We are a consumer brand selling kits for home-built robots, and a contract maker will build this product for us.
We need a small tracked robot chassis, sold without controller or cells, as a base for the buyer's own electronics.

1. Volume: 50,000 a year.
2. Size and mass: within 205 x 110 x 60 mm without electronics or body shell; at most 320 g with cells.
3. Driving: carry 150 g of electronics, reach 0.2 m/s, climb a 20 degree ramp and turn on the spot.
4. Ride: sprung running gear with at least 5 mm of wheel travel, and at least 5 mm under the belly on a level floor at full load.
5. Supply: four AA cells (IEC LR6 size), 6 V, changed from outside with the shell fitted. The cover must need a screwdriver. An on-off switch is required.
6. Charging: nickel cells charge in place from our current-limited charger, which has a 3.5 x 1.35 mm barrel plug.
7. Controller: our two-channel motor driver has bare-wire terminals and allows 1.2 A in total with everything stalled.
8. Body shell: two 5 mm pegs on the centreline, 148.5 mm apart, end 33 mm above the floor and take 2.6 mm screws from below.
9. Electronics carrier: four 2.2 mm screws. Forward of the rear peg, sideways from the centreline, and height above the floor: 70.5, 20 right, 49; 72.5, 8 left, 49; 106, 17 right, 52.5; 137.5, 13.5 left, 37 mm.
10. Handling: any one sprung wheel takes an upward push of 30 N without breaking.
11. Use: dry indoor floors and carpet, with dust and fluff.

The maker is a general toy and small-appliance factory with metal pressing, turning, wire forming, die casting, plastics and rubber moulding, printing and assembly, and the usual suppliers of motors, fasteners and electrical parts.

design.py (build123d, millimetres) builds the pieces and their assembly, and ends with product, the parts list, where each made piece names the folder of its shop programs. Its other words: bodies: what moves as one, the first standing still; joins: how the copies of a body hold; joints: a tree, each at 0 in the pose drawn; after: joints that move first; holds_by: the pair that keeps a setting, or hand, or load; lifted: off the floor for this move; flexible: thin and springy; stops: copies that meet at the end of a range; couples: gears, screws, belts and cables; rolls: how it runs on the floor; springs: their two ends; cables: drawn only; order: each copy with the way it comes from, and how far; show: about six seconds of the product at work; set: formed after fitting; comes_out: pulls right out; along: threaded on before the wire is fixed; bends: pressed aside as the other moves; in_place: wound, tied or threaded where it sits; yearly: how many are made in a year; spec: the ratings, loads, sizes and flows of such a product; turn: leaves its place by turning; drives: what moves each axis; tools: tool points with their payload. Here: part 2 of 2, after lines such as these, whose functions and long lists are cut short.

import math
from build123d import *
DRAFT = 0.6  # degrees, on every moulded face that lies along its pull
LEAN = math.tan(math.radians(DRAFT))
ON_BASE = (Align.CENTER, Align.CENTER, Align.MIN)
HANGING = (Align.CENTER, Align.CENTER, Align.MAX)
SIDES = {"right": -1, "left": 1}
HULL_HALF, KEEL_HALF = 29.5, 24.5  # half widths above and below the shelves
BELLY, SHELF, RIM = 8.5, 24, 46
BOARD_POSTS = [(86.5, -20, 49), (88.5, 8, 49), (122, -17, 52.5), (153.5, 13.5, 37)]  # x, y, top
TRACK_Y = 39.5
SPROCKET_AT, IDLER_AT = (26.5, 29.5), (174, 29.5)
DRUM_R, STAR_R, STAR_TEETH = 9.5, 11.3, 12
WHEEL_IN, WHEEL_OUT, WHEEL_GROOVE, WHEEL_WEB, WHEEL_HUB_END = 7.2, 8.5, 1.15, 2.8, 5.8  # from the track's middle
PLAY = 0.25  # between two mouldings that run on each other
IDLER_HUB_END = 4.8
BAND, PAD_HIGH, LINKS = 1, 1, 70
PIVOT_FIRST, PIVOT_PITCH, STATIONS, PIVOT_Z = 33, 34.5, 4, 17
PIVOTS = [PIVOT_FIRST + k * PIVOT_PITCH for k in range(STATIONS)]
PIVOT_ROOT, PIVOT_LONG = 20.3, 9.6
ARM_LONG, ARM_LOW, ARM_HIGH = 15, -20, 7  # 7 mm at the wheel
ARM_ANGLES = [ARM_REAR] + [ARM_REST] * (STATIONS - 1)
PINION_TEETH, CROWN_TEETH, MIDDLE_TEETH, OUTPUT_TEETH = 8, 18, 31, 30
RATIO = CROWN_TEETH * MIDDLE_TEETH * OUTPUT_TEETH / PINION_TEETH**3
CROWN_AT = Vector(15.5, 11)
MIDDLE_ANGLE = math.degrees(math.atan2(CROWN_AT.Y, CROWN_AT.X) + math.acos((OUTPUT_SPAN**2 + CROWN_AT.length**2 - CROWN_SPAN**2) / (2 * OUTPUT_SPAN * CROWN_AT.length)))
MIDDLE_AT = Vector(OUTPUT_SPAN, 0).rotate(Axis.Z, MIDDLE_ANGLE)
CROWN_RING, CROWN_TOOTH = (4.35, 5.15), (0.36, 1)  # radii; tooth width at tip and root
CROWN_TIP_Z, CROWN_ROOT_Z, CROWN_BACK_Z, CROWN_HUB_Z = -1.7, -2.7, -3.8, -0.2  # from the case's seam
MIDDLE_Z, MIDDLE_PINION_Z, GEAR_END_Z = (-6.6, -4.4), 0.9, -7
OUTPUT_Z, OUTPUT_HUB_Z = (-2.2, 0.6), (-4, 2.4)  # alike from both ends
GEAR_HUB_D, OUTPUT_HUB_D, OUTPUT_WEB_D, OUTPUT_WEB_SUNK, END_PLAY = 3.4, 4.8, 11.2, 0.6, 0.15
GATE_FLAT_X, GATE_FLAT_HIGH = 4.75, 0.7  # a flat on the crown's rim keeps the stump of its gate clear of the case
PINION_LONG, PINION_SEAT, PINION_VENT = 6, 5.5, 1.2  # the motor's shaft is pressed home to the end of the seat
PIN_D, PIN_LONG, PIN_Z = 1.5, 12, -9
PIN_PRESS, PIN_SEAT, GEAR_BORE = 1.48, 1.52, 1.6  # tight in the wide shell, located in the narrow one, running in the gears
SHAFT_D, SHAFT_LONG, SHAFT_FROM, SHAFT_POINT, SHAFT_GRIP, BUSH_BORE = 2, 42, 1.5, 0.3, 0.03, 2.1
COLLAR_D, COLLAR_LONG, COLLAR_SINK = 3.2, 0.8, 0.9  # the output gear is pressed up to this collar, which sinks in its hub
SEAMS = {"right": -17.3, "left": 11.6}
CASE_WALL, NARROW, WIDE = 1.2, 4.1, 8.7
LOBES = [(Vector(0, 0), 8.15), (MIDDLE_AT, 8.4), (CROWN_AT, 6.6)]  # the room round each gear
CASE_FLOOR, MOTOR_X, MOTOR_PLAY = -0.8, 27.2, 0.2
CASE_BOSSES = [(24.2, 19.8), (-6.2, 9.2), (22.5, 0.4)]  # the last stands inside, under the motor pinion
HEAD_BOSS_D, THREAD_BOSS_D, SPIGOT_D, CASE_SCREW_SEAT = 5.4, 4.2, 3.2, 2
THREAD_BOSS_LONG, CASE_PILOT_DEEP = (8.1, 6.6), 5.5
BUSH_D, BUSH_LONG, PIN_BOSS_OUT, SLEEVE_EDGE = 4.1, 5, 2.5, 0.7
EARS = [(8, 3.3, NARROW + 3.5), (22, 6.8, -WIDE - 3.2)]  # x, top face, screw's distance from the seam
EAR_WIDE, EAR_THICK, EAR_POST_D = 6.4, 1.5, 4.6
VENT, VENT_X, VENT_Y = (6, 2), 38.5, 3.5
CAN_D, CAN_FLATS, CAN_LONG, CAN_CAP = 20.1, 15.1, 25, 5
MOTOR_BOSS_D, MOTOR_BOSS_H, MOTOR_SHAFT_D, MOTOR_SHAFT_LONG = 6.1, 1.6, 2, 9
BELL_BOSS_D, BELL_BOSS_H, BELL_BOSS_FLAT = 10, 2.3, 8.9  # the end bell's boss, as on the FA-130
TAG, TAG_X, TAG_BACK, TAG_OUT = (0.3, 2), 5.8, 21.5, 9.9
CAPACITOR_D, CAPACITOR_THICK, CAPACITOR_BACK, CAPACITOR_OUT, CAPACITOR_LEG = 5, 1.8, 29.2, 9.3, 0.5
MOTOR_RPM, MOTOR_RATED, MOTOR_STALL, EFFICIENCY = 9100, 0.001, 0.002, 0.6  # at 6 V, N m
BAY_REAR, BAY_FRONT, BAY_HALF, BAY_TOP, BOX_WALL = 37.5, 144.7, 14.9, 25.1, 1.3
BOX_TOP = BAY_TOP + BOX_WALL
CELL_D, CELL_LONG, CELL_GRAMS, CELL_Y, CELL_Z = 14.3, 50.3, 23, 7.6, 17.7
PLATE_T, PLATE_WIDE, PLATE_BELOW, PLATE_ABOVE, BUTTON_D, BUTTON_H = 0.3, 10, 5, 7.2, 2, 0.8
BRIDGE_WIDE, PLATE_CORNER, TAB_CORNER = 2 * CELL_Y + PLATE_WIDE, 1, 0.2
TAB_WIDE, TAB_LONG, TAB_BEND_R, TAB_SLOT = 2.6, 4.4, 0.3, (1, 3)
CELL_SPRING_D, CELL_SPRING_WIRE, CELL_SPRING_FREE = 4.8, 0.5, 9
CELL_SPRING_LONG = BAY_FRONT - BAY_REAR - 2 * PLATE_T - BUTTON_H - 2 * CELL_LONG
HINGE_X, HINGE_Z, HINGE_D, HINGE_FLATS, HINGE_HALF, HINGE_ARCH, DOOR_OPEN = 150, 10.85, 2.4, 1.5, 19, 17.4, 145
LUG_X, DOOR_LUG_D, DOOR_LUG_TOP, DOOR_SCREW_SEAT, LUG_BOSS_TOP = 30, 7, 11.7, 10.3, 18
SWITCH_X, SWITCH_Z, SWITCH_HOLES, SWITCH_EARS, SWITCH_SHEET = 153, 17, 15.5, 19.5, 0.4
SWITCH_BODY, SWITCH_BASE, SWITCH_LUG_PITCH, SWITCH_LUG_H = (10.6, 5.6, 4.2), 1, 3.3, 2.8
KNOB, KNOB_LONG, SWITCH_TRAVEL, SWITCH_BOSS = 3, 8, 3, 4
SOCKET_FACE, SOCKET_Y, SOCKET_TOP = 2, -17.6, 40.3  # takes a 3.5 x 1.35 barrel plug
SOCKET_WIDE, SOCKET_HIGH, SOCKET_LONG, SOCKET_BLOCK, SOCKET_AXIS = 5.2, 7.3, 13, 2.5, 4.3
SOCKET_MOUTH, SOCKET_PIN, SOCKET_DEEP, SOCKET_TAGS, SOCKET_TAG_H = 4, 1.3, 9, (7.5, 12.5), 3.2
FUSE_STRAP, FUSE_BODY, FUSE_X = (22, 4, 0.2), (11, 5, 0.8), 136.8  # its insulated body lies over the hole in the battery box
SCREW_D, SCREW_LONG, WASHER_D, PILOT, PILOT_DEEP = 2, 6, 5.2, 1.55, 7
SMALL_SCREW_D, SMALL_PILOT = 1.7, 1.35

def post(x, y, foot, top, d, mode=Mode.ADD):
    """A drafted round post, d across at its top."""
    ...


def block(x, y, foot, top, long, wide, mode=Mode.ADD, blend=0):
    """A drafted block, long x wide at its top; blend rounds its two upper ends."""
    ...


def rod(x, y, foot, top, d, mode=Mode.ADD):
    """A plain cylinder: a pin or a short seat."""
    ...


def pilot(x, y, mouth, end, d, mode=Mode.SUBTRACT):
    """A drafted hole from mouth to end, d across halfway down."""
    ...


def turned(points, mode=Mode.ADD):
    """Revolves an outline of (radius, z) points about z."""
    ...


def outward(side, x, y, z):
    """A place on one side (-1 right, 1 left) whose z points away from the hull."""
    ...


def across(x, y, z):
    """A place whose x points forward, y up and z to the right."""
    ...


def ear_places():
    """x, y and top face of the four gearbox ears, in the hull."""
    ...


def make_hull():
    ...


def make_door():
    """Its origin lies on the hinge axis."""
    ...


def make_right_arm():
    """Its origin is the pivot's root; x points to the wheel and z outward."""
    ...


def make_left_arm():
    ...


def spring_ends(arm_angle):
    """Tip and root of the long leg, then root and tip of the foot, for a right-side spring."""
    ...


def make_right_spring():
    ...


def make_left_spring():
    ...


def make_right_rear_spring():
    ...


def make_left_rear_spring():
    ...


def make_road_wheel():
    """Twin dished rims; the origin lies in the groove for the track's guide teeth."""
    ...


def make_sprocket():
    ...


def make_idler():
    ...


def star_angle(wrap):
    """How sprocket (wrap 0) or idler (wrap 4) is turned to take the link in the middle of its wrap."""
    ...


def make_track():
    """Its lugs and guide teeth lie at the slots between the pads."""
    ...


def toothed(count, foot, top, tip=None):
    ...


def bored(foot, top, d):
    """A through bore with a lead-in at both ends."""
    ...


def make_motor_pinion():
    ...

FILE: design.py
def make_crown_gear():
    inner, outer = CROWN_RING
    tip, root = CROWN_TOOTH
    with BuildPart() as tooth:
        with BuildSketch(Plane.YZ.offset(inner)):
            Polygon((-root / 2, CROWN_ROOT_Z), (root / 2, CROWN_ROOT_Z), (tip / 2, CROWN_TIP_Z), (-tip / 2, CROWN_TIP_Z), align=None)
        extrude(amount=outer - inner - 0.05)
    with BuildPart() as crown:
        rod(0, 0, CROWN_BACK_Z, CROWN_ROOT_Z, 2 * outer)
        with Locations((GATE_FLAT_X, 0, CROWN_BACK_Z)):
            Box(outer, outer, GATE_FLAT_HIGH, align=(Align.MIN, Align.CENTER, Align.MIN), mode=Mode.SUBTRACT)
        with PolarLocations(0, CROWN_TEETH):
            add(tooth.part)
        rod(0, 0, CROWN_ROOT_Z, CROWN_HUB_Z, GEAR_HUB_D)
        toothed(PINION_TEETH, GEAR_END_Z, CROWN_BACK_Z)
        bored(GEAR_END_Z, CROWN_HUB_Z, GEAR_BORE)
    return crown.part


def make_middle_gear():
    with BuildPart() as gear:
        toothed(MIDDLE_TEETH, *MIDDLE_Z)
        toothed(PINION_TEETH, MIDDLE_Z[1], MIDDLE_PINION_Z)
        rod(0, 0, GEAR_END_Z, MIDDLE_Z[0], GEAR_HUB_D + 1)
        bored(GEAR_END_Z, MIDDLE_PINION_Z, GEAR_BORE)
    return gear.part


def make_output_gear():
    with BuildPart() as gear:
        toothed(OUTPUT_TEETH, *OUTPUT_Z)
        with BuildSketch(Plane.XY.offset(OUTPUT_Z[0]), Plane.XY.offset(OUTPUT_Z[1] - OUTPUT_WEB_SUNK)):  # thins the web from both sides
            Circle(OUTPUT_WEB_D / 2)
        extrude(amount=OUTPUT_WEB_SUNK, mode=Mode.SUBTRACT)
        rod(0, 0, *OUTPUT_HUB_Z, OUTPUT_HUB_D)
        seats = [end + way * COLLAR_SINK for end, way in zip(OUTPUT_HUB_Z, (1, -1))]
        for end, seat in zip(OUTPUT_HUB_Z, seats):
            rod(0, 0, end, seat, COLLAR_D + 0.1, Mode.SUBTRACT)
        bored(*seats, SHAFT_D - SHAFT_GRIP)
    return gear.part


def gear_seat(name):
    """From an output shaft's inner end to the collar behind its gear. The cases are alike, so this differs from side to side."""
    return max(abs(SEAMS[name] - z) for z in OUTPUT_HUB_Z) - COLLAR_SINK - SHAFT_FROM


def shaft_outline(name):
    """(radius, z) points of an output shaft, from its inner end."""
    r, collar, seat = SHAFT_D / 2, COLLAR_D / 2, gear_seat(name)
    return [(0, 0), (r - SHAFT_POINT, 0), (r, SHAFT_POINT), (r, seat), (collar, seat), (collar, seat + COLLAR_LONG), (r, seat + COLLAR_LONG),
            (r, SHAFT_LONG - SHAFT_POINT), (r - SHAFT_POINT, SHAFT_LONG), (0, SHAFT_LONG)]


def make_right_output_shaft():
    with BuildPart() as shaft:
        turned(shaft_outline("right"))
    return shaft.part


def make_left_output_shaft():
    with BuildPart() as shaft:
        turned(shaft_outline("left"))
    return shaft.part


def gear_room(wall, deep, way):
    """The room round the gears, grown by wall, from the seam to one side (way: 1 narrow, -1 wide)."""
    front = MOTOR_X - CASE_WALL + wall
    with BuildPart() as room:
        with BuildSketch() as outline:
            for centre, r in LOBES:
                with Locations(centre):
                    Circle(r + wall)
            top = CROWN_AT.Y + LOBES[2][1] + wall
            Polygon((0, CASE_FLOOR - wall), (front, CASE_FLOOR - wall), (front, top), (CROWN_AT.X, top), align=None)
            fillet([v for v in outline.vertices() if v.X < CROWN_AT.X - 1 and v.Y > CASE_FLOOR + 2], 1.7 - wall)
        extrude(amount=deep, taper=DRAFT)
        if wall == CASE_WALL:
            fillet(room.faces().sort_by(Axis.Z)[-1].edges(), 0.5)
        if way < 0:
            mirror(about=Plane.XY, mode=Mode.REPLACE)
    return room.part


def motor_room(wall, way):
    """The room round the motor's can, grown by wall, from the seam to one side."""
    deep = CAN_FLATS / 2 + MOTOR_PLAY + wall
    with BuildPart() as room:
        block(MOTOR_X + CAN_LONG / 2, CROWN_AT.Y, 0, deep, CAN_LONG + MOTOR_PLAY + 2 * wall, 2 * CAN_D)
        with Locations((MOTOR_X, CROWN_AT.Y)):
            Cylinder(CAN_D / 2 + MOTOR_PLAY + wall, 3 * CAN_LONG, rotation=(0, 90, 0), mode=Mode.INTERSECT)
        if wall == CASE_WALL:
            fillet([edge for edge in room.faces().sort_by(Axis.X)[-1].edges() if edge.center().Z > 1], SLEEVE_EDGE)
        if way < 0:
            mirror(about=Plane.XY, mode=Mode.REPLACE)
    return room.part


def motor_seats():
    """The seats in the sleeve's end walls for the 130 motor's two bosses."""
    with BuildPart() as seats:
        with Locations(Pos(MOTOR_X, CROWN_AT.Y) * Rot(0, 90, 0)):
            rod(0, 0, -2, CAN_LONG / 2, MOTOR_BOSS_D + 0.1)
            rod(0, 0, CAN_LONG / 2, CAN_LONG + 2, BELL_BOSS_D + 0.1)
    return seats.part


def shell(deep, way):
    """What both shells share. The origin lies on the output axis, in the seam."""
    ear_x, ear_top, ear_out = EARS[way < 0]
    with BuildPart() as half:
        add(gear_room(CASE_WALL, deep, way))
        add(motor_room(CASE_WALL, way))
        add(gear_room(0, deep - CASE_WALL, way), mode=Mode.SUBTRACT)
        add(motor_room(0, way), mode=Mode.SUBTRACT)
        add(motor_seats(), mode=Mode.SUBTRACT)
        with Locations(Rot(90 - 90 * way, 0, 0)):
            post(0, 0, deep - 0.5, deep + BUSH_LONG, BUSH_D)
            block(ear_x, way * (ear_top - EAR_THICK / 2), deep - 0.5, abs(ear_out) + 2.6, EAR_WIDE, EAR_THICK - 0.06)
        with BuildSketch(Plane.XZ.offset(-ear_top)):  # the ear's slot is open outward
            with Locations((ear_x, ear_out + way * 2)):
                SlotCenterToCenter(4, SCREW_D + 0.3, rotation=90)
        extrude(amount=2 * EAR_THICK, both=True, mode=Mode.SUBTRACT)
    return half.part


def bush_bore(mouth, end):
    """The output shaft's bore, with a lead-in; it is closest at the bush's outer end."""
    r, lead = BUSH_BORE / 2 + LEAN * abs(end - mouth), math.copysign(0.3, end)
    turned([(0, mouth), (r + 0.2, mouth), (r, mouth + lead), (BUSH_BORE / 2, end), (0, end)], Mode.SUBTRACT)


def make_narrow_shell():
    inside = NARROW - CASE_WALL
    with BuildPart() as half:
        add(shell(NARROW, 1))
        for x, y in CASE_BOSSES:
            post(x, y, 0, NARROW + 0.3, HEAD_BOSS_D)
            rod(x, y, CASE_SCREW_SEAT, NARROW + 0.3, 3.5, Mode.SUBTRACT)
            rod(x, y, 0, CASE_SCREW_SEAT, SMALL_SCREW_D + 0.2, Mode.SUBTRACT)
            rod(x, y, 0, 0.8, SPIGOT_D + 0.1, Mode.SUBTRACT)
        for centre, gear_end in ((CROWN_AT, CROWN_HUB_Z), (MIDDLE_AT, MIDDLE_PINION_Z)):  # bosses for the gear pins
            rod(centre.X, centre.Y, gear_end + END_PLAY, inside, GEAR_HUB_D)
            with Locations(centre):
                rod(0, 0, gear_end, PIN_Z + PIN_LONG + 0.2, PIN_SEAT, Mode.SUBTRACT)
                with Locations((0, 0, gear_end + END_PLAY)):
                    Cone(PIN_SEAT / 2 + 0.2, PIN_SEAT / 2, 0.4, align=ON_BASE, mode=Mode.SUBTRACT)
        rod(0, 0, OUTPUT_HUB_Z[1] + END_PLAY, inside, OUTPUT_HUB_D)
        bush_bore(OUTPUT_HUB_Z[1] + END_PLAY, NARROW + BUSH_LONG)
        with Locations(*[(MOTOR_X + TAG_BACK + 0.5, CROWN_AT.Y + side * (TAG_X + 0.6), 4) for side in SIDES.values()]):
            Box(5.4, 3.6, CAN_FLATS / 2, align=ON_BASE, mode=Mode.SUBTRACT)  # windows for the motor's tags
    return half.part


def make_wide_shell():
    inside = CASE_WALL - WIDE
    with BuildPart() as half:
        add(shell(WIDE, -1))
        for (x, y), long in zip(CASE_BOSSES, THREAD_BOSS_LONG):
            with Locations(Pos(x, y) * Rot(180, 0, 0)):
                post(0, 0, 0, long, THREAD_BOSS_D)
        post(*CASE_BOSSES[-1], inside - 0.5, 0, THREAD_BOSS_D)
        for x, y in CASE_BOSSES:
            with Locations((x, y)):  # a spigot that locates the narrow shell
                Cone(SPIGOT_D / 2, SPIGOT_D / 2 - 0.1, 0.7, align=ON_BASE)
            pilot(x, y, 0.7, -CASE_PILOT_DEEP, SMALL_PILOT)
        for centre in (CROWN_AT, MIDDLE_AT):
            rod(centre.X, centre.Y, -WIDE - PIN_BOSS_OUT, GEAR_END_Z - END_PLAY, GEAR_HUB_D)
            rod(centre.X, centre.Y, PIN_Z, 0, PIN_PRESS, Mode.SUBTRACT)
            with Locations((centre.X, centre.Y, GEAR_END_Z - END_PLAY)):
                Cone(PIN_PRESS / 2, PIN_PRESS / 2 + 0.2, 0.3, align=HANGING, mode=Mode.SUBTRACT)
        with BuildSketch(Plane.XY.offset(inside)):  # half a collar holds the output gear clear of the middle gear
            Circle(OUTPUT_HUB_D / 2)
            Rectangle(OUTPUT_HUB_D, 2 * OUTPUT_HUB_D, rotation=MIDDLE_ANGLE, align=(Align.MIN, Align.CENTER), mode=Mode.SUBTRACT)
        extrude(amount=OUTPUT_HUB_Z[0] - END_PLAY - inside, taper=DRAFT)
        bush_bore(OUTPUT_HUB_Z[0] - END_PLAY, -WIDE - BUSH_LONG)
        with BuildSketch(Plane.XY.offset(-WIDE - 1)):
            with Locations(*[(VENT_X, CROWN_AT.Y + side * VENT_Y) for side in SIDES.values()]):
                SlotOverall(*VENT)
        extrude(amount=3, mode=Mode.SUBTRACT)
    return half.part


def gear_angles():
    """How middle and output gear are turned to mesh when a crown tooth points at the motor."""
    to_middle = math.degrees(math.atan2((MIDDLE_AT - CROWN_AT).Y, (MIDDLE_AT - CROWN_AT).X))
    middle = to_middle + 180 - (180 - to_middle * PINION_TEETH) / MIDDLE_TEETH
    return middle, MIDDLE_ANGLE - (180 - (MIDDLE_ANGLE + 180 - middle) * PINION_TEETH) / OUTPUT_TEETH


# ---------------------------------------------------------------- contacts


def contact_plate(wide, buttons, tab_way):
    """A plate whose back lies on z = 0, with embossed buttons, and a tab at +y that is bent over to +z or -z (0: still straight)."""
    bend_at = BOX_TOP - CELL_Z - TAB_BEND_R
    with BuildPart() as plate:
        with BuildSketch():
            with Locations((0, (PLATE_ABOVE - PLATE_BELOW) / 2)):
                RectangleRounded(wide, PLATE_ABOVE + PLATE_BELOW, PLATE_CORNER)
            straight = bend_at if tab_way else bend_at + math.pi / 2 * (TAB_BEND_R + PLATE_T / 2) + TAB_LONG
            Rectangle(TAB_WIDE, straight, align=(Align.CENTER, Align.MIN))
        extrude(amount=PLATE_T)
        with Locations(*[(x, 0, PLATE_T) for x in buttons]):
            Cone(BUTTON_D / 2 + BUTTON_H, BUTTON_D / 2, BUTTON_H, align=ON_BASE)
        with Locations(*[(x, 0, 0) for x in buttons]):
            Cone(BUTTON_D / 2 + BUTTON_H, BUTTON_D / 2, BUTTON_H, align=ON_BASE, mode=Mode.SUBTRACT)
        if tab_way:
            with BuildSketch(Plane.YZ):
                with Locations((bend_at, PLATE_T / 2 + tab_way * (TAB_BEND_R + PLATE_T / 2))):
                    Circle(TAB_BEND_R + PLATE_T)
                    Circle(TAB_BEND_R, mode=Mode.SUBTRACT)
                    Rectangle(1, 1, align=(Align.MIN, Align.MAX if tab_way > 0 else Align.MIN), mode=Mode.INTERSECT)
                    with Locations((TAB_BEND_R + PLATE_T / 2, tab_way * TAB_LONG / 2)):
                        Rectangle(PLATE_T, TAB_LONG)
            extrude(amount=TAB_WIDE / 2, both=True)
    return plate.part


def make_terminal_plate():
    return contact_plate(PLATE_WIDE, [0], -1)


def make_bridge_plate():
    return contact_plate(BRIDGE_WIDE, [-CELL_Y, CELL_Y], 1)


def make_cell_spring():
    with BuildPart() as spring:
        rod(0, 0, 0, CELL_SPRING_LONG, CELL_SPRING_D)
        rod(0, 0, 0, CELL_SPRING_LONG, CELL_SPRING_D - 2 * CELL_SPRING_WIRE, Mode.SUBTRACT)
    return spring.part


# ---------------------------------------------------------------- bought parts


def make_motor():
    """The can's face lies on z = 0, its flats face y, and both tags stand on the -y flat."""
    with BuildPart() as motor:
        for top, long, less in ((0, CAN_LONG - CAN_CAP, 0), (CAN_CAP - CAN_LONG, CAN_CAP, 0.4)):
            with BuildSketch(Plane.XY.offset(top)):
                Circle((CAN_D - less) / 2)
                Rectangle(CAN_D, CAN_FLATS - less, mode=Mode.INTERSECT)
            extrude(amount=-long)
        fillet(motor.faces().sort_by(Axis.Z)[-1].edges(), 0.9)
        rod(0, 0, 0, MOTOR_BOSS_H, MOTOR_BOSS_D)
        with BuildSketch(Plane.XY.offset(-CAN_LONG)):
            Circle(BELL_BOSS_D / 2)
            with Locations((0, BELL_BOSS_D - BELL_BOSS_FLAT)):
                Rectangle(2 * BELL_BOSS_D, BELL_BOSS_D, mode=Mode.INTERSECT)
        extrude(amount=-BELL_BOSS_H)
        with Locations(*[(side * TAG_X, -TAG_OUT, -TAG_BACK) for side in SIDES.values()]):
            Box(TAG[0], 3, TAG[1], align=(Align.CENTER, Align.MIN, Align.CENTER))
        rod(0, 0, -CAN_LONG - 3, MOTOR_BOSS_H, MOTOR_SHAFT_D + 0.04, Mode.SUBTRACT)
    return motor.part


def make_motor_shaft():
    with BuildPart() as shaft:
        rod(0, 0, -CAN_LONG - 3.5, MOTOR_SHAFT_LONG, MOTOR_SHAFT_D)
        chamfer(shaft.edges().filter_by(GeomType.CIRCLE), 0.2)
    return shaft.part


def make_capacitor():
    """A ceramic disc whose legs are spread to the motor's tags."""
    reach, spread = CAPACITOR_BACK - TAG_BACK, TAG_X - (TAG[0] + CAPACITOR_LEG) / 2
    with BuildPart() as capacitor:
        Cylinder(CAPACITOR_D / 2, CAPACITOR_THICK, rotation=(90, 0, 0))
        fillet(capacitor.edges().filter_by(GeomType.CIRCLE), 0.8)
        for side in SIDES.values():
            with BuildLine() as leg:
                FilletPolyline((side * 0.8, 0, 0), (side * spread, 0, reach - 2), (side * spread, 0, reach + 1), radius=1)
            with BuildSketch(Plane(leg.line @ 0, z_dir=leg.line % 0)):
                Circle(CAPACITOR_LEG / 2)
            sweep(path=leg.line)
    return capacitor.part


def make_cell():
    r = CELL_D / 2
    with BuildPart() as cell:
        turned([(0, 0), (r - 0.4, 0), (r, 0.5), (r, CELL_LONG - 1.7), (r - 0.4, CELL_LONG - 1.2), (2.55, CELL_LONG - 1.2), (2.55, CELL_LONG), (0, CELL_LONG)])
    return cell.part


def make_switch_frame():
    """Its ears lie on z = 0, along x; the knob points down."""
    with BuildPart() as frame:
        with BuildSketch():
            RectangleRounded(SWITCH_EARS, SWITCH_BODY[1] - 0.6, 1.2)
            with GridLocations(SWITCH_HOLES, 0, 2, 1):
                Circle(1, mode=Mode.SUBTRACT)
        extrude(amount=SWITCH_SHEET)
        Box(*SWITCH_BODY, align=ON_BASE)
        Box(KNOB + SWITCH_TRAVEL + 0.1, KNOB + 0.2, SWITCH_SHEET, align=ON_BASE, mode=Mode.SUBTRACT)
        with Locations((0, 0, SWITCH_SHEET)):
            Box(KNOB + SWITCH_TRAVEL + 3.1, KNOB + 1.2, 3.1, align=ON_BASE, mode=Mode.SUBTRACT)
    return frame.part


def make_switch_base():
    with BuildPart() as base:
        with BuildSketch(Plane.XY.offset(SWITCH_BODY[2])):
            Rectangle(*SWITCH_BODY[:2])
            with GridLocations(4.6, SWITCH_BODY[1], 2, 2):  # notches for the frame's claws
                Rectangle(1.6, 1.4, mode=Mode.SUBTRACT)
        extrude(amount=SWITCH_BASE)
        with Locations((0, 0, SWITCH_BODY[2] + SWITCH_BASE)), GridLocations(SWITCH_LUG_PITCH, 0, 3, 1):
            Box(0.4, 1.8, SWITCH_LUG_H, align=ON_BASE)
    return base.part


def make_switch_slider():
    with BuildPart() as slider:
        with Locations((0, 0, SWITCH_SHEET + 0.05)):
            Box(KNOB + 3, KNOB + 1.1, 3, align=ON_BASE)
            Box(KNOB, KNOB, KNOB_LONG + SWITCH_SHEET, align=HANGING)
    return slider.part


def make_socket_body():
    """Its face lies on x = 0 and the side with the tags on z = 0."""
    with BuildPart() as body:
        with BuildSketch(Plane.YZ):
            Rectangle(SOCKET_WIDE, SOCKET_AXIS, align=(Align.CENTER, Align.MAX))
            with Locations((0, -SOCKET_AXIS)):
                Circle(SOCKET_WIDE / 2)
        extrude(amount=SOCKET_LONG)
        Box(SOCKET_BLOCK, SOCKET_WIDE, SOCKET_HIGH, align=(Align.MIN, Align.CENTER, Align.MAX))
        with Locations(Pos(0, 0, -SOCKET_AXIS) * Rot(0, 90, 0)):
            rod(0, 0, 0, SOCKET_DEEP, SOCKET_MOUTH, Mode.SUBTRACT)
    return body.part


def make_socket_contacts():
    with BuildPart() as metal:
        with Locations(Pos(0, 0, -SOCKET_AXIS) * Rot(0, 90, 0)):
            rod(0, 0, 0.8, SOCKET_DEEP, SOCKET_PIN)
        fillet(metal.edges().group_by(Axis.X)[0], 0.4)
        with Locations(*[(x, 0, 0) for x in SOCKET_TAGS]):
            Box(0.3, 1.6, SOCKET_TAG_H, align=ON_BASE)
        with Locations((sum(SOCKET_TAGS) / 2, SOCKET_WIDE / 2 - 0.15, 0)):
            Box(1.6, 0.3, SOCKET_TAG_H, align=ON_BASE)
    return metal.part


def make_fuse():
    """A strap fuse, along x; its lower face lies on z = 0."""
    with BuildPart() as fuse:
        Box(*FUSE_STRAP, align=ON_BASE)
        Box(*FUSE_BODY, align=ON_BASE)
    return fuse.part


def tapping_screw(d, long, washer=0):
    """Pan head with a cross recess; with a washer, the head has a collar of that diameter."""
    r, head, high = d / 2, 0.95 * d, 0.83 * d
    collar = [(washer / 2, 0), (washer / 2, 0.5), (head, 0.5)] if washer else [(head, 0)]
    with BuildPart() as screw:
        turned([(0, -long), (0.2 * r, -long), (r, 0.8 * d - long), (r, 0), *collar, (head, high), (0, high)])
        fillet(screw.edges().group_by(Axis.Z)[-1], 0.4 * d)
        with BuildSketch(Plane.XZ, Plane.YZ):
            Polygon((-0.55 * d, high), (-0.15 * d, high - 0.55 * d), (0.15 * d, high - 0.55 * d), (0.55 * d, high), align=None)
        extrude(amount=0.12 * d, both=True, mode=Mode.SUBTRACT)
    return screw.part


def make_washer_screw():
    return tapping_screw(SCREW_D, SCREW_LONG, WASHER_D)


def make_door_screw():
    return tapping_screw(SCREW_D, SCREW_LONG)


def make_case_screw():
    return tapping_screw(SMALL_SCREW_D, 6)


def make_switch_screw():
    return tapping_screw(SMALL_SCREW_D, 4)


def make_gear_pin():
    with BuildPart() as pin:
        rod(0, 0, 0, PIN_LONG, PIN_D)
        chamfer(pin.edges().filter_by(GeomType.CIRCLE), 0.15)
    return pin.part


# ---------------------------------------------------------------- places

CASES = [across(SPROCKET_AT[0], seam, SPROCKET_AT[1]) for seam in SEAMS.values()]
MOTORS = [Plane((SPROCKET_AT[0] + MOTOR_X, seam, SPROCKET_AT[1] + CROWN_AT.Y), (0, 0, 1), (-1, 0, 0)).location for seam in SEAMS.values()]
SWITCH = Pos(SWITCH_X, 0, SWITCH_Z) * Rot(0, 0, 90)
SOCKET = Pos(SOCKET_FACE, SOCKET_Y, SOCKET_TOP)
FUSE = Pos(FUSE_X, SIDES["right"] * CELL_Y, BOX_TOP + PLATE_T)  # its front end lies on the plus tab


def swung(side, x, angle):
    """The place of an arm."""
    return outward(side, x, PIVOT_ROOT, PIVOT_Z) * Rot(0, 0, -side * angle)


def along_bay(x, y, way):
    """A place at the cells' height whose z points forward (way 1) or back (-1), and whose y points up."""
    return Plane((x, y, CELL_Z), (0, way, 0), (way, 0, 0)).location


ARMS = {side: [swung(side, x, angle) for x, angle in zip(PIVOTS, ARM_ANGLES)] for side in SIDES.values()}
WHEELS = [place * Pos(ARM_LONG, 0, TRACK_Y - PIVOT_ROOT) for places in ARMS.values() for place in places]
ROWS = [(BAY_REAR + PLATE_T, -CELL_Y, 1), (BAY_FRONT - PLATE_T, CELL_Y, -1)]  # where each row's spring stands, and the way its cells point

if __name__ == "__main__":
    right_arm, left_arm, right_spring, left_spring = make_right_arm(), make_left_arm(), make_right_spring(), make_left_spring()
    road_wheel, sprocket, idler, track = make_road_wheel(), make_sprocket(), make_idler(), make_track()
    narrow_shell, wide_shell, gear_pin = make_narrow_shell(), make_wide_shell(), make_gear_pin()
    motor, motor_shaft, capacitor, motor_pinion = make_motor(), make_motor_shaft(), make_capacitor(), make_motor_pinion()
    crown_gear, middle_gear, output_gear = make_crown_gear(), make_middle_gear(), make_output_gear()
    terminal_plate, cell_spring, cell = make_terminal_plate(), make_cell_spring(), make_cell()
    washer_screw, case_screw, switch_screw = make_washer_screw(), make_case_screw(), make_switch_screw()
    middle_angle, output_angle = gear_angles()
    assembly = Compound(children=[
        Location() * make_hull(),  # Hull-1
        Pos(HINGE_X, 0, HINGE_Z) * make_door(),  # Door-1
        Pos(LUG_X, 0, DOOR_SCREW_SEAT) * Rot(180, 0, 0) * make_door_screw(),  # Door screw-1
        *[case * narrow_shell for case in CASES],  # Narrow shell
        *[case * wide_shell for case in CASES],  # Wide shell
        *[case * Pos(x, y, CASE_SCREW_SEAT) * case_screw for case in CASES for x, y in CASE_BOSSES],  # Case screw
        *[case * Pos(at.X, at.Y, PIN_Z) * gear_pin for case in CASES for at in (CROWN_AT, MIDDLE_AT)],  # Gear pin
        *[place * motor for place in MOTORS],  # Motor
        *[place * motor_shaft for place in MOTORS],  # Motor shaft
        *[place * Pos(0, -CAPACITOR_OUT, -CAPACITOR_BACK) * capacitor for place in MOTORS],  # Capacitor
        *[place * Pos(0, 0, MOTOR_SHAFT_LONG - PINION_SEAT) * Rot(0, 0, 180 / PINION_TEETH) * motor_pinion for place in MOTORS],  # Motor pinion
        *[case * Pos(CROWN_AT) * crown_gear for case in CASES],  # Crown gear
        *[case * Pos(MIDDLE_AT) * Rot(0, 0, middle_angle) * middle_gear for case in CASES],  # Middle gear
        *[case * Rot(0, 0, output_angle) * output_gear for case in CASES],  # Output gear
        outward(-1, SPROCKET_AT[0], SHAFT_FROM, SPROCKET_AT[1]) * make_right_output_shaft(),  # Right output shaft-1
        outward(1, SPROCKET_AT[0], SHAFT_FROM, SPROCKET_AT[1]) * make_left_output_shaft(),  # Left output shaft-1
        *[Pos(place) * washer_screw for place in ear_places()],  # Gearbox screw
        *[outward(side, SPROCKET_AT[0], TRACK_Y, SPROCKET_AT[1]) * Rot(0, 0, -side * star_angle(0)) * sprocket for side in SIDES.values()],  # Sprocket
        *[outward(side, IDLER_AT[0], TRACK_Y, IDLER_AT[1]) * Rot(0, 0, -side * star_angle(4)) * idler for side in SIDES.values()],  # Idler
        *[outward(side, IDLER_AT[0], TRACK_Y + IDLER_HUB_END + PLAY, IDLER_AT[1]) * washer_screw for side in SIDES.values()],  # Idler screw
        *[place * right_arm for place in ARMS[-1]],  # Right arm
        *[place * left_arm for place in ARMS[1]],  # Left arm
        swung(-1, PIVOT_FIRST, 0) * make_right_rear_spring(),  # Right rear spring-1
        swung(1, PIVOT_FIRST, 0) * make_left_rear_spring(),  # Left rear spring-1
        *[swung(-1, x, 0) * right_spring for x in PIVOTS[1:]],  # Right spring
        *[swung(1, x, 0) * left_spring for x in PIVOTS[1:]],  # Left spring
        *[place * Pos(0, 0, PIVOT_LONG) * washer_screw for places in ARMS.values() for place in places],  # Pivot screw
        *[place * road_wheel for place in WHEELS],  # Road wheel
        *[place * Pos(0, 0, WHEEL_HUB_END + PLAY / 2) * washer_screw for place in WHEELS],  # Wheel screw
        *[across(0, side * TRACK_Y, 0) * track for side in SIDES.values()],  # Track
        along_bay(BAY_REAR, 0, 1) * make_bridge_plate(),  # Bridge plate-1
        *[along_bay(BAY_FRONT, side * CELL_Y, -1) * terminal_plate for side in SIDES.values()],  # Terminal plate
        *[along_bay(*row) * cell_spring for row in ROWS],  # Cell spring
        *[along_bay(*row) * Pos(0, 0, CELL_SPRING_LONG + k * CELL_LONG) * cell for row in ROWS for k in range(2)],  # Cell
        SWITCH * make_switch_frame(),  # Switch frame-1
        SWITCH * make_switch_base(),  # Switch base-1
        SWITCH * Pos(-SWITCH_TRAVEL / 2, 0) * make_switch_slider(),  # Switch slider-1
        *[SWITCH * Pos(side * SWITCH_HOLES / 2, 0, SWITCH_SHEET) * switch_screw for side in SIDES.values()],  # Switch screw
        SOCKET * make_socket_body(),  # Socket body-1
        SOCKET * make_socket_contacts(),  # Socket contacts-1
        FUSE * make_fuse(),  # Fuse-1
    ])


# ---------------------------------------------------------------- the product


def at(place, *point):
    return tuple((place * Pos(*point)).position)


def lead(colour, *points):
    """A 0.14 mm2 lead through points in the hull."""
    ways = [Vector(b) - Vector(a) for a, b in zip([points[0], *points], [*points[1:], points[-1]])]
    return {"d": 1.3, "finish": f"{colour} plastic", "through": [["hull", point, tuple(way.normalized())] for point, way in zip(points, ways)]}


def moulded(folder, material="ABS", finish="black plastic"):
    return {"folder": folder, "material": material, "finish": finish}

def washer_screw_entry(finish):
    return {"bought": "washer-head tapping screw PWA 2 x 6, cross recess", "material": "steel", "finish": finish, "grams": 0.25,
            "threads": [{"male": True, "d": SCREW_D, "pitch": -0.9, "from": [0, 0, 0], "to": [0, 0, -SCREW_LONG]}]}


def put(copies, way, travel):
    return {"put": copies, "from": way, "travel": travel}


def several(name, numbers):
    return [f"{name}-{n}" for n in numbers]


UP, DOWN, RIGHT = (0, 0, 1), (0, 0, -1), (0, -1, 0)
ACROSS = (0, 1, 0)
SHOW_TURN = 900  # degrees of the sprockets
MOTOR = f"small brushed DC motor 130, 6 V, {MOTOR_RPM} rpm, 0.5 A stalled, knurled shaft end, side tags"
SLIDE_SWITCH = "panel slide switch SPDT with ears, SS-12F15 G8, 1.5 A at 6 V"
BARREL_SOCKET = "DC barrel socket 3.5 x 1.35, 12 V 1 A"
MINUS_TAB = (BAY_FRONT + TAB_LONG - 1, CELL_Y, BOX_TOP + PLATE_T + 0.6)
FUSE_END = at(FUSE, 2.7 - FUSE_STRAP[0] / 2, 0, FUSE_STRAP[2] + 0.6)
SWITCH_COMMON, SWITCH_END = [at(SWITCH, x, 0, SWITCH_BODY[2] + SWITCH_BASE + SWITCH_LUG_H) for x in (0, SWITCH_LUG_PITCH)]
SOCKET_SLEEVE, SOCKET_CENTRE = [at(SOCKET, x, 0, SOCKET_TAG_H) for x in SOCKET_TAGS]
RIGHT_PLUS, RIGHT_MINUS, LEFT_PLUS, LEFT_MINUS = [at(place, side * (TAG_X + 0.7), 0.4 - TAG_OUT, -TAG_BACK) for place in MOTORS for side in (1, -1)]

bodies = {"hull": ["Hull-1"], "door": ["Door-1"], "door screw": ["Door screw-1"], "switch": ["Switch slider-1"]}
joints, couples, stops, springs, bends, drives, joins, gearboxes, sprung_arms, running_gear = ([] for _ in range(10))
for n, (name, side) in enumerate(SIDES.items(), 1):
    case, away, inward = CASES[n - 1], (0, side, 0), (0, -side, 0)
    track_copy, shaft_copy, pin_copies = f"Track-{n}", f"{name.title()} output shaft-1", several("Gear pin", (2 * n - 1, 2 * n))
    drive, middle, crown, rotor, idle = (f"{name} {part}" for part in ("sprocket", "middle gear", "crown gear", "rotor", "idler"))
    bodies |= {drive: [f"Sprocket-{n}", shaft_copy, f"Output gear-{n}"], middle: [f"Middle gear-{n}"], crown: [f"Crown gear-{n}"],
               rotor: [f"Motor shaft-{n}", f"Motor pinion-{n}"], idle: [f"Idler-{n}"]}
    joints += [{"name": body, "type": "hinge", "on": "hull", "moves": body, "at": point, "axis": axis} for body, point, axis in (
        (drive, at(case, 0, 0, 0), ACROSS), (middle, at(case, *MIDDLE_AT), ACROSS), (crown, at(case, *CROWN_AT), ACROSS),
        (rotor, at(MOTORS[n - 1], 0, 0, 0), (1, 0, 0)), (idle, (IDLER_AT[0], side * TRACK_Y, IDLER_AT[1]), ACROSS))]
    couples += [
        {"follows": middle, "drive": drive, "ratio": -OUTPUT_TEETH / PINION_TEETH, "between": [f"Middle gear-{n}", f"Output gear-{n}"]},
        {"follows": crown, "drive": middle, "ratio": -MIDDLE_TEETH / PINION_TEETH, "between": [f"Crown gear-{n}", f"Middle gear-{n}"]},
        {"follows": rotor, "drive": crown, "ratio": -CROWN_TEETH / PINION_TEETH, "between": [f"Motor pinion-{n}", f"Crown gear-{n}"]},
        {"follows": idle, "drive": drive, "between": [f"Idler-{n}", f"Sprocket-{n}"], "belt": track_copy}]
    drives += [{"joint": drive, "by": [f"Motor-{n}", f"Motor shaft-{n}"], "rated": round(MOTOR_RATED * RATIO * EFFICIENCY, 3),
                "peak": round(MOTOR_STALL * RATIO * EFFICIENCY, 3), "speed": round(MOTOR_RPM * 6 / RATIO)}]
    joins += [[f"Motor pinion-{n}", f"Motor shaft-{n}", "press"], [f"Output gear-{n}", shaft_copy, "press"],
              [f"Sprocket-{n}", shaft_copy, "press"], [f"Capacitor-{n}", f"Motor-{n}", "solder"],
              *[[pin, f"Wide shell-{n}", "press"] for pin in pin_copies]]
    gearboxes += [
        {"group": f"{name} motor", "steps": [{"put": [f"Motor-{n}", f"Motor shaft-{n}"]}, put([f"Motor pinion-{n}"], (-1, 0, 0), 10)]},
        {"group": f"{name} output", "steps": [{"put": [shaft_copy]}, put([f"Output gear-{n}"], inward, 22)]},
        {"group": f"{name} gearbox", "steps": [
            {"put": [f"Wide shell-{n}"]}, put(pin_copies, RIGHT, 15), put([f"Middle gear-{n}"], RIGHT, 15),
            put([f"Crown gear-{n}"], RIGHT, 15), put([f"@{name} output"], RIGHT, 45), put([f"@{name} motor"], RIGHT, 20),
            put([f"Narrow shell-{n}"], RIGHT, 35), put(several("Case screw", range(3 * n - 2, 3 * n + 1)), RIGHT, 12), put([f"Capacitor-{n}"], RIGHT, 10),
            put([f"Sprocket-{n}"], away, 18)]}]  # pressed on while the shaft's inner end can still be backed

    numbers = range(STATIONS * (n - 1) + 1, STATIONS * n + 1)
    arm_copies = several(f"{name.title()} arm", range(1, STATIONS + 1))
    spring_copies = [f"{name.title()} rear spring-1", *several(f"{name.title()} spring", range(1, STATIONS))]
    for k, (x, angle, number, arm_copy, spring_copy) in enumerate(zip(PIVOTS, ARM_ANGLES, numbers, arm_copies, spring_copies), 1):
        arm, wheel, wheel_copy = f"{name} arm {k}", f"{name} wheel {k}", f"Road wheel-{number}"
        travel = [ARM_LOW - angle, ARM_HIGH - angle]
        leg_tip, _, _, foot_tip = [(x + end.X, side * (PIVOT_ROOT + end.Z), PIVOT_Z + end.Y) for end in spring_ends(angle)]
        bodies |= {arm: [arm_copy, f"Wheel screw-{number}"], wheel: [wheel_copy]}
        joints += [{"name": arm, "type": "hinge", "on": "hull", "moves": arm, "at": (x, side * KEEL_HALF, PIVOT_Z), "axis": RIGHT, "range": travel, "lifted": True},
                   {"name": wheel, "type": "hinge", "on": arm, "moves": wheel, "at": at(WHEELS[number - 1], 0, 0, 0), "axis": ACROSS}]
        stops += [{"joint": arm, "at": end, "between": [arm_copy, "Hull-1"]} for end in travel]
        springs += [{"copy": spring_copy, "from": ["hull", foot_tip], "to": [arm, leg_tip]}]
        couples += [{"follows": wheel, "drive": drive, "between": [wheel_copy, f"Sprocket-{n}"], "belt": track_copy}]
        bends += [[track_copy, wheel_copy]]
        sprung_arms += [{"group": arm, "steps": [{"put": [arm_copy]}, put([spring_copy], inward, 10)]}]  # the spring is parked, wound, in the drum
        running_gear += [{**put([f"@{arm}"], away, 15), "turn": {"at": (x, 0, PIVOT_Z), "axis": RIGHT, "angle": travel[0]}}]  # goes on at its lowest
    running_gear += [
        put(several("Pivot screw", numbers), away, 12),
        put(several("Road wheel", numbers), away, 18), put(several("Wheel screw", numbers), away, 12),
        put([f"Idler-{n}"], away, 18), put([f"Idler screw-{n}"], away, 12)]

product = {
    "name": "Tracked robot chassis",
    "yearly": 50000,
    "pieces": {
        "Hull": moulded("hull"),
        "Door": moulded("door"),
        "Narrow shell": moulded("narrow_shell"),
        "Wide shell": moulded("wide_shell"),
        **{name: moulded(name.lower().replace(" ", "_"), "acetal (POM)", "white plastic") for name in ("Motor pinion", "Crown gear", "Middle gear", "Output gear")},
        **{name: {"folder": name.lower().replace(" ", "_"), "material": "cold-heading steel C10C", "finish": "nickel"}
           for name in ("Right output shaft", "Left output shaft")},
        "Sprocket": moulded("sprocket"),
        "Idler": moulded("idler"),
        "Road wheel": moulded("road_wheel"),
        "Right arm": moulded("right_arm", "acetal (POM)"),
        "Left arm": moulded("left_arm", "acetal (POM)"),
        # The rear springs are the same springs, listed apart because they sit wound further
        **{name: {"folder": name.lower().replace(" ", "_"), "material": "spring steel", "finish": "blackened steel", "flexible": True}
           for name in ("Right spring", "Left spring", "Right rear spring", "Left rear spring")},
        "Track": moulded("track", "rubber NR", "black rubber"),
        "Terminal plate": {"folder": "terminal_plate", "material": "steel DC01", "finish": "nickel", "set": True},
        "Bridge plate": {"folder": "bridge_plate", "material": "steel DC01", "finish": "nickel", "set": True},
        "Cell spring": {"folder": "cell_spring", "material": "spring steel", "finish": "nickel"},
        "Motor": {"bought": MOTOR, "material": "steel", "finish": "zinc steel", "grams": 17},
        "Motor shaft": {"bought": MOTOR, "material": "steel", "finish": "steel", "grams": 1},
        "Capacitor": {"bought": "ceramic disc capacitor 100 nF 50 V", "material": "ceramic", "finish": "orange plastic", "grams": 0.15},
        "Cell": {"bought": "CELL AA", "material": "steel", "finish": "black paint", "grams": CELL_GRAMS},  # the buyer's
        "Switch frame": {"bought": SLIDE_SWITCH, "material": "steel", "finish": "nickel", "grams": 0.7},
        "Switch base": {"bought": SLIDE_SWITCH, "material": "phenolic laminate", "finish": "#c8783c plastic", "grams": 0.2},
        "Switch slider": {"bought": SLIDE_SWITCH, "material": "pom", "finish": "red plastic", "grams": 0.2},
        "Socket body": {"bought": BARREL_SOCKET, "material": "pbt", "finish": "black plastic", "grams": 0.45},
        "Socket contacts": {"bought": BARREL_SOCKET, "material": "brass, nickel-plated", "finish": "nickel", "grams": 0.15},
        "Fuse": {"bought": "resettable strap fuse, 1.2 A hold, 2.7 A trip, 15 V", "material": "steel", "finish": "nickel", "grams": 0.4},
        "Gear pin": {"bought": "ISO2338 1.5x12"},
        "Case screw": {"bought": "TAPPING 1.7x6", "finish": "blackened steel"},
        "Switch screw": {"bought": "TAPPING 1.7x4", "finish": "nickel"},
        "Door screw": {"bought": "TAPPING 2x6", "finish": "blackened steel"},
        "Gearbox screw": washer_screw_entry("nickel"),
        **{name: washer_screw_entry("blackened steel") for name in ("Pivot screw", "Wheel screw", "Idler screw")},
    },
    "bodies": bodies,
    "joins": [
        *joins,
        *[[plate, "Hull-1", "stake"] for plate in ("Bridge plate-1", "Terminal plate-1", "Terminal plate-2")],  # tabs bent over, not peened
        ["Cell spring-1", "Bridge plate-1", "solder"],
        ["Cell spring-2", "Terminal plate-2", "solder"],
        ["Fuse-1", "Terminal plate-1", "solder"],
        ["Socket body-1", "Hull-1", "glue"],
        ["Door-1", "Hull-1", "snap"],  # its hinge pins
    ],
    "joints": [
        *joints,
        {"name": "switch", "type": "slide", "on": "hull", "moves": "switch", "at": (SWITCH_X, 0, SWITCH_Z), "axis": ACROSS, "range": [0, SWITCH_TRAVEL]},
        {"name": "door screw", "type": "screw", "on": "hull", "moves": "door screw", "at": (LUG_X, 0, DOOR_SCREW_SEAT), "axis": DOWN, "pitch": 0.9,
         "range": [0, 2600], "comes_out": True},
        {"name": "door", "type": "hinge", "on": "hull", "moves": "door", "at": (HINGE_X, 0, HINGE_Z), "axis": RIGHT, "range": [0, DOOR_OPEN],
         "after": {"door screw": 2600}, "holds_by": ["Door screw-1", "Door-1"], "lifted": True},
    ],
    "stops": [*stops, {"joint": "door", "at": 0, "between": ["Door-1", "Hull-1"]}, {"joint": "door", "at": DOOR_OPEN, "between": ["Door-1", "Hull-1"]}],
    "couples": couples,
    "springs": springs,
    "bends": bends,
    "drives": drives,
    # The road wheels roll on the tracks and the tracks lie on the floor; it steers by running them at different speeds.
    "rolls": {"along": [1, 0, 0], "wheels": []},
    "tools": [{"on": "Hull-1", "at": (BOARD_POSTS[2][0] - 15, 0, RIM), "payload_kg": 0.15}],  # the buyer's electronics over the tub
    # One rail: four AA cells in series, 6 V, 1 A with both motors stalled. Plus runs from its tab through the resettable fuse
    # and the slide switch to a free red lead. Each motor (0.5 A stalled, 100 nF across it) has a red and a black lead. The
    # chassis is sold with these five ends stripped: the buyer's two-channel H-bridge takes them, and its return is soldered
    # to the minus tab. The socket lies across the cells behind the same fuse, centre plus, to charge nickel cells only.
    "cables": [
        lead("red", SOCKET_CENTRE, (18, -11, 45), (27, -4, 48), (50, -2.2, 50.5), (72, -2.5, 50.5), (98, -3.5, 44.5), (117, -6, 35.5), FUSE_END),
        lead("black", SOCKET_SLEEVE, (16, -9, 46.5), (28, -2, 48.5), (50, -0.3, 50.5), (72, -0.5, 50.8), (98, 1, 44), (122, 3, 35.5), (140, 6.3, 30), MINUS_TAB),
        lead("red", FUSE_END, (134, -7, 33), (140, -2.5, 36), (146, 2.5, 33), SWITCH_END),
        lead("red", SWITCH_COMMON, (147, 0, 29.5), (136, 0, 31.5), (121, -1.5, 31), (111, -7, 31), (105, -12, 31)),
        lead("red", RIGHT_PLUS, (82, -26.7, 46.5), (92, -26.5, 43.5), (106, -25.5, 40.5), (122, -23, 38.5), (137, -18, 37.5), (152, -14, 35.5), (164, -10.5, 34)),
        lead("black", RIGHT_MINUS, (82, -26.6, 34), (96, -25, 34), (110, -23.5, 34), (123, -22.6, 34), (138, -19.5, 33), (152, -19, 32), (170, -21, 31)),
        lead("red", LEFT_PLUS, (81, 1.5, 46.5), (87, -3, 43), (95, -11, 41), (107, -20, 42), (121, -25, 41), (137, -26.5, 40), (159, -26.5, 39)),
        lead("black", LEFT_MINUS, (82, 1.5, 34), (93, -5, 35), (105, -13, 36), (113, -20, 36.5), (122, -24.8, 36), (135, -25.5, 36.5), (158, -26, 37)),
    ],
    "order": [
        *gearboxes,
        *sprung_arms,
        {"group": "bridge", "steps": [{"put": ["Bridge plate-1"]}, put(["Cell spring-1"], (1, 0, 0), 8)]},
        {"group": "minus terminal", "steps": [{"put": ["Terminal plate-2"]}, put(["Cell spring-2"], (-1, 0, 0), 8)]},
        {"put": ["Hull-1"]},
        put(["@bridge"], DOWN, 25), put(["@minus terminal"], DOWN, 25), put(["Terminal plate-1"], DOWN, 25),
        put(["Fuse-1"], UP, 25),
        put(["Switch frame-1", "Switch base-1", "Switch slider-1"], UP, 40), put(several("Switch screw", (1, 2)), UP, 35),
        put(["Socket body-1", "Socket contacts-1"], UP, 20),
        *running_gear,
        put(["@right gearbox"], UP, 35), put(["@left gearbox"], UP, 35), put(several("Gearbox screw", range(1, 5)), UP, 25),
        *[{"put": [copy], "in_place": "wound"} for copy in several("Track", (1, 2))],  # endless bands, stretched over the wheels
        *[put([copy], DOWN, 20) for copy in several("Cell", range(1, 5))],
        {**put(["Door-1"], DOWN, 10), "turn": {"at": (HINGE_X, 0, HINGE_Z), "axis": RIGHT, "angle": 90}},
        put(["Door screw-1"], DOWN, 10),
    ],
    "show": [
        {"move": {"right sprocket": SHOW_TURN, "left sprocket": SHOW_TURN, "roll": math.radians(SHOW_TURN) * (DRUM_R + BAND / 2)}, "seconds": 2},
        {"move": {"right sprocket": 0, "left sprocket": 0, "roll": 0}, "seconds": 2},
        {"move": {f"{name} arm {k}": ARM_HIGH - angle for name in SIDES for k, angle in enumerate(ARM_ANGLES, 1)}, "seconds": 1},
        {"move": {f"{name} arm {k}": 0 for name in SIDES for k in range(1, STATIONS + 1)}, "seconds": 1},
    ],
    "spec": {"size": [185, 97, 52.5], "grams": 166 + 4 * CELL_GRAMS, "volts": 6},
}
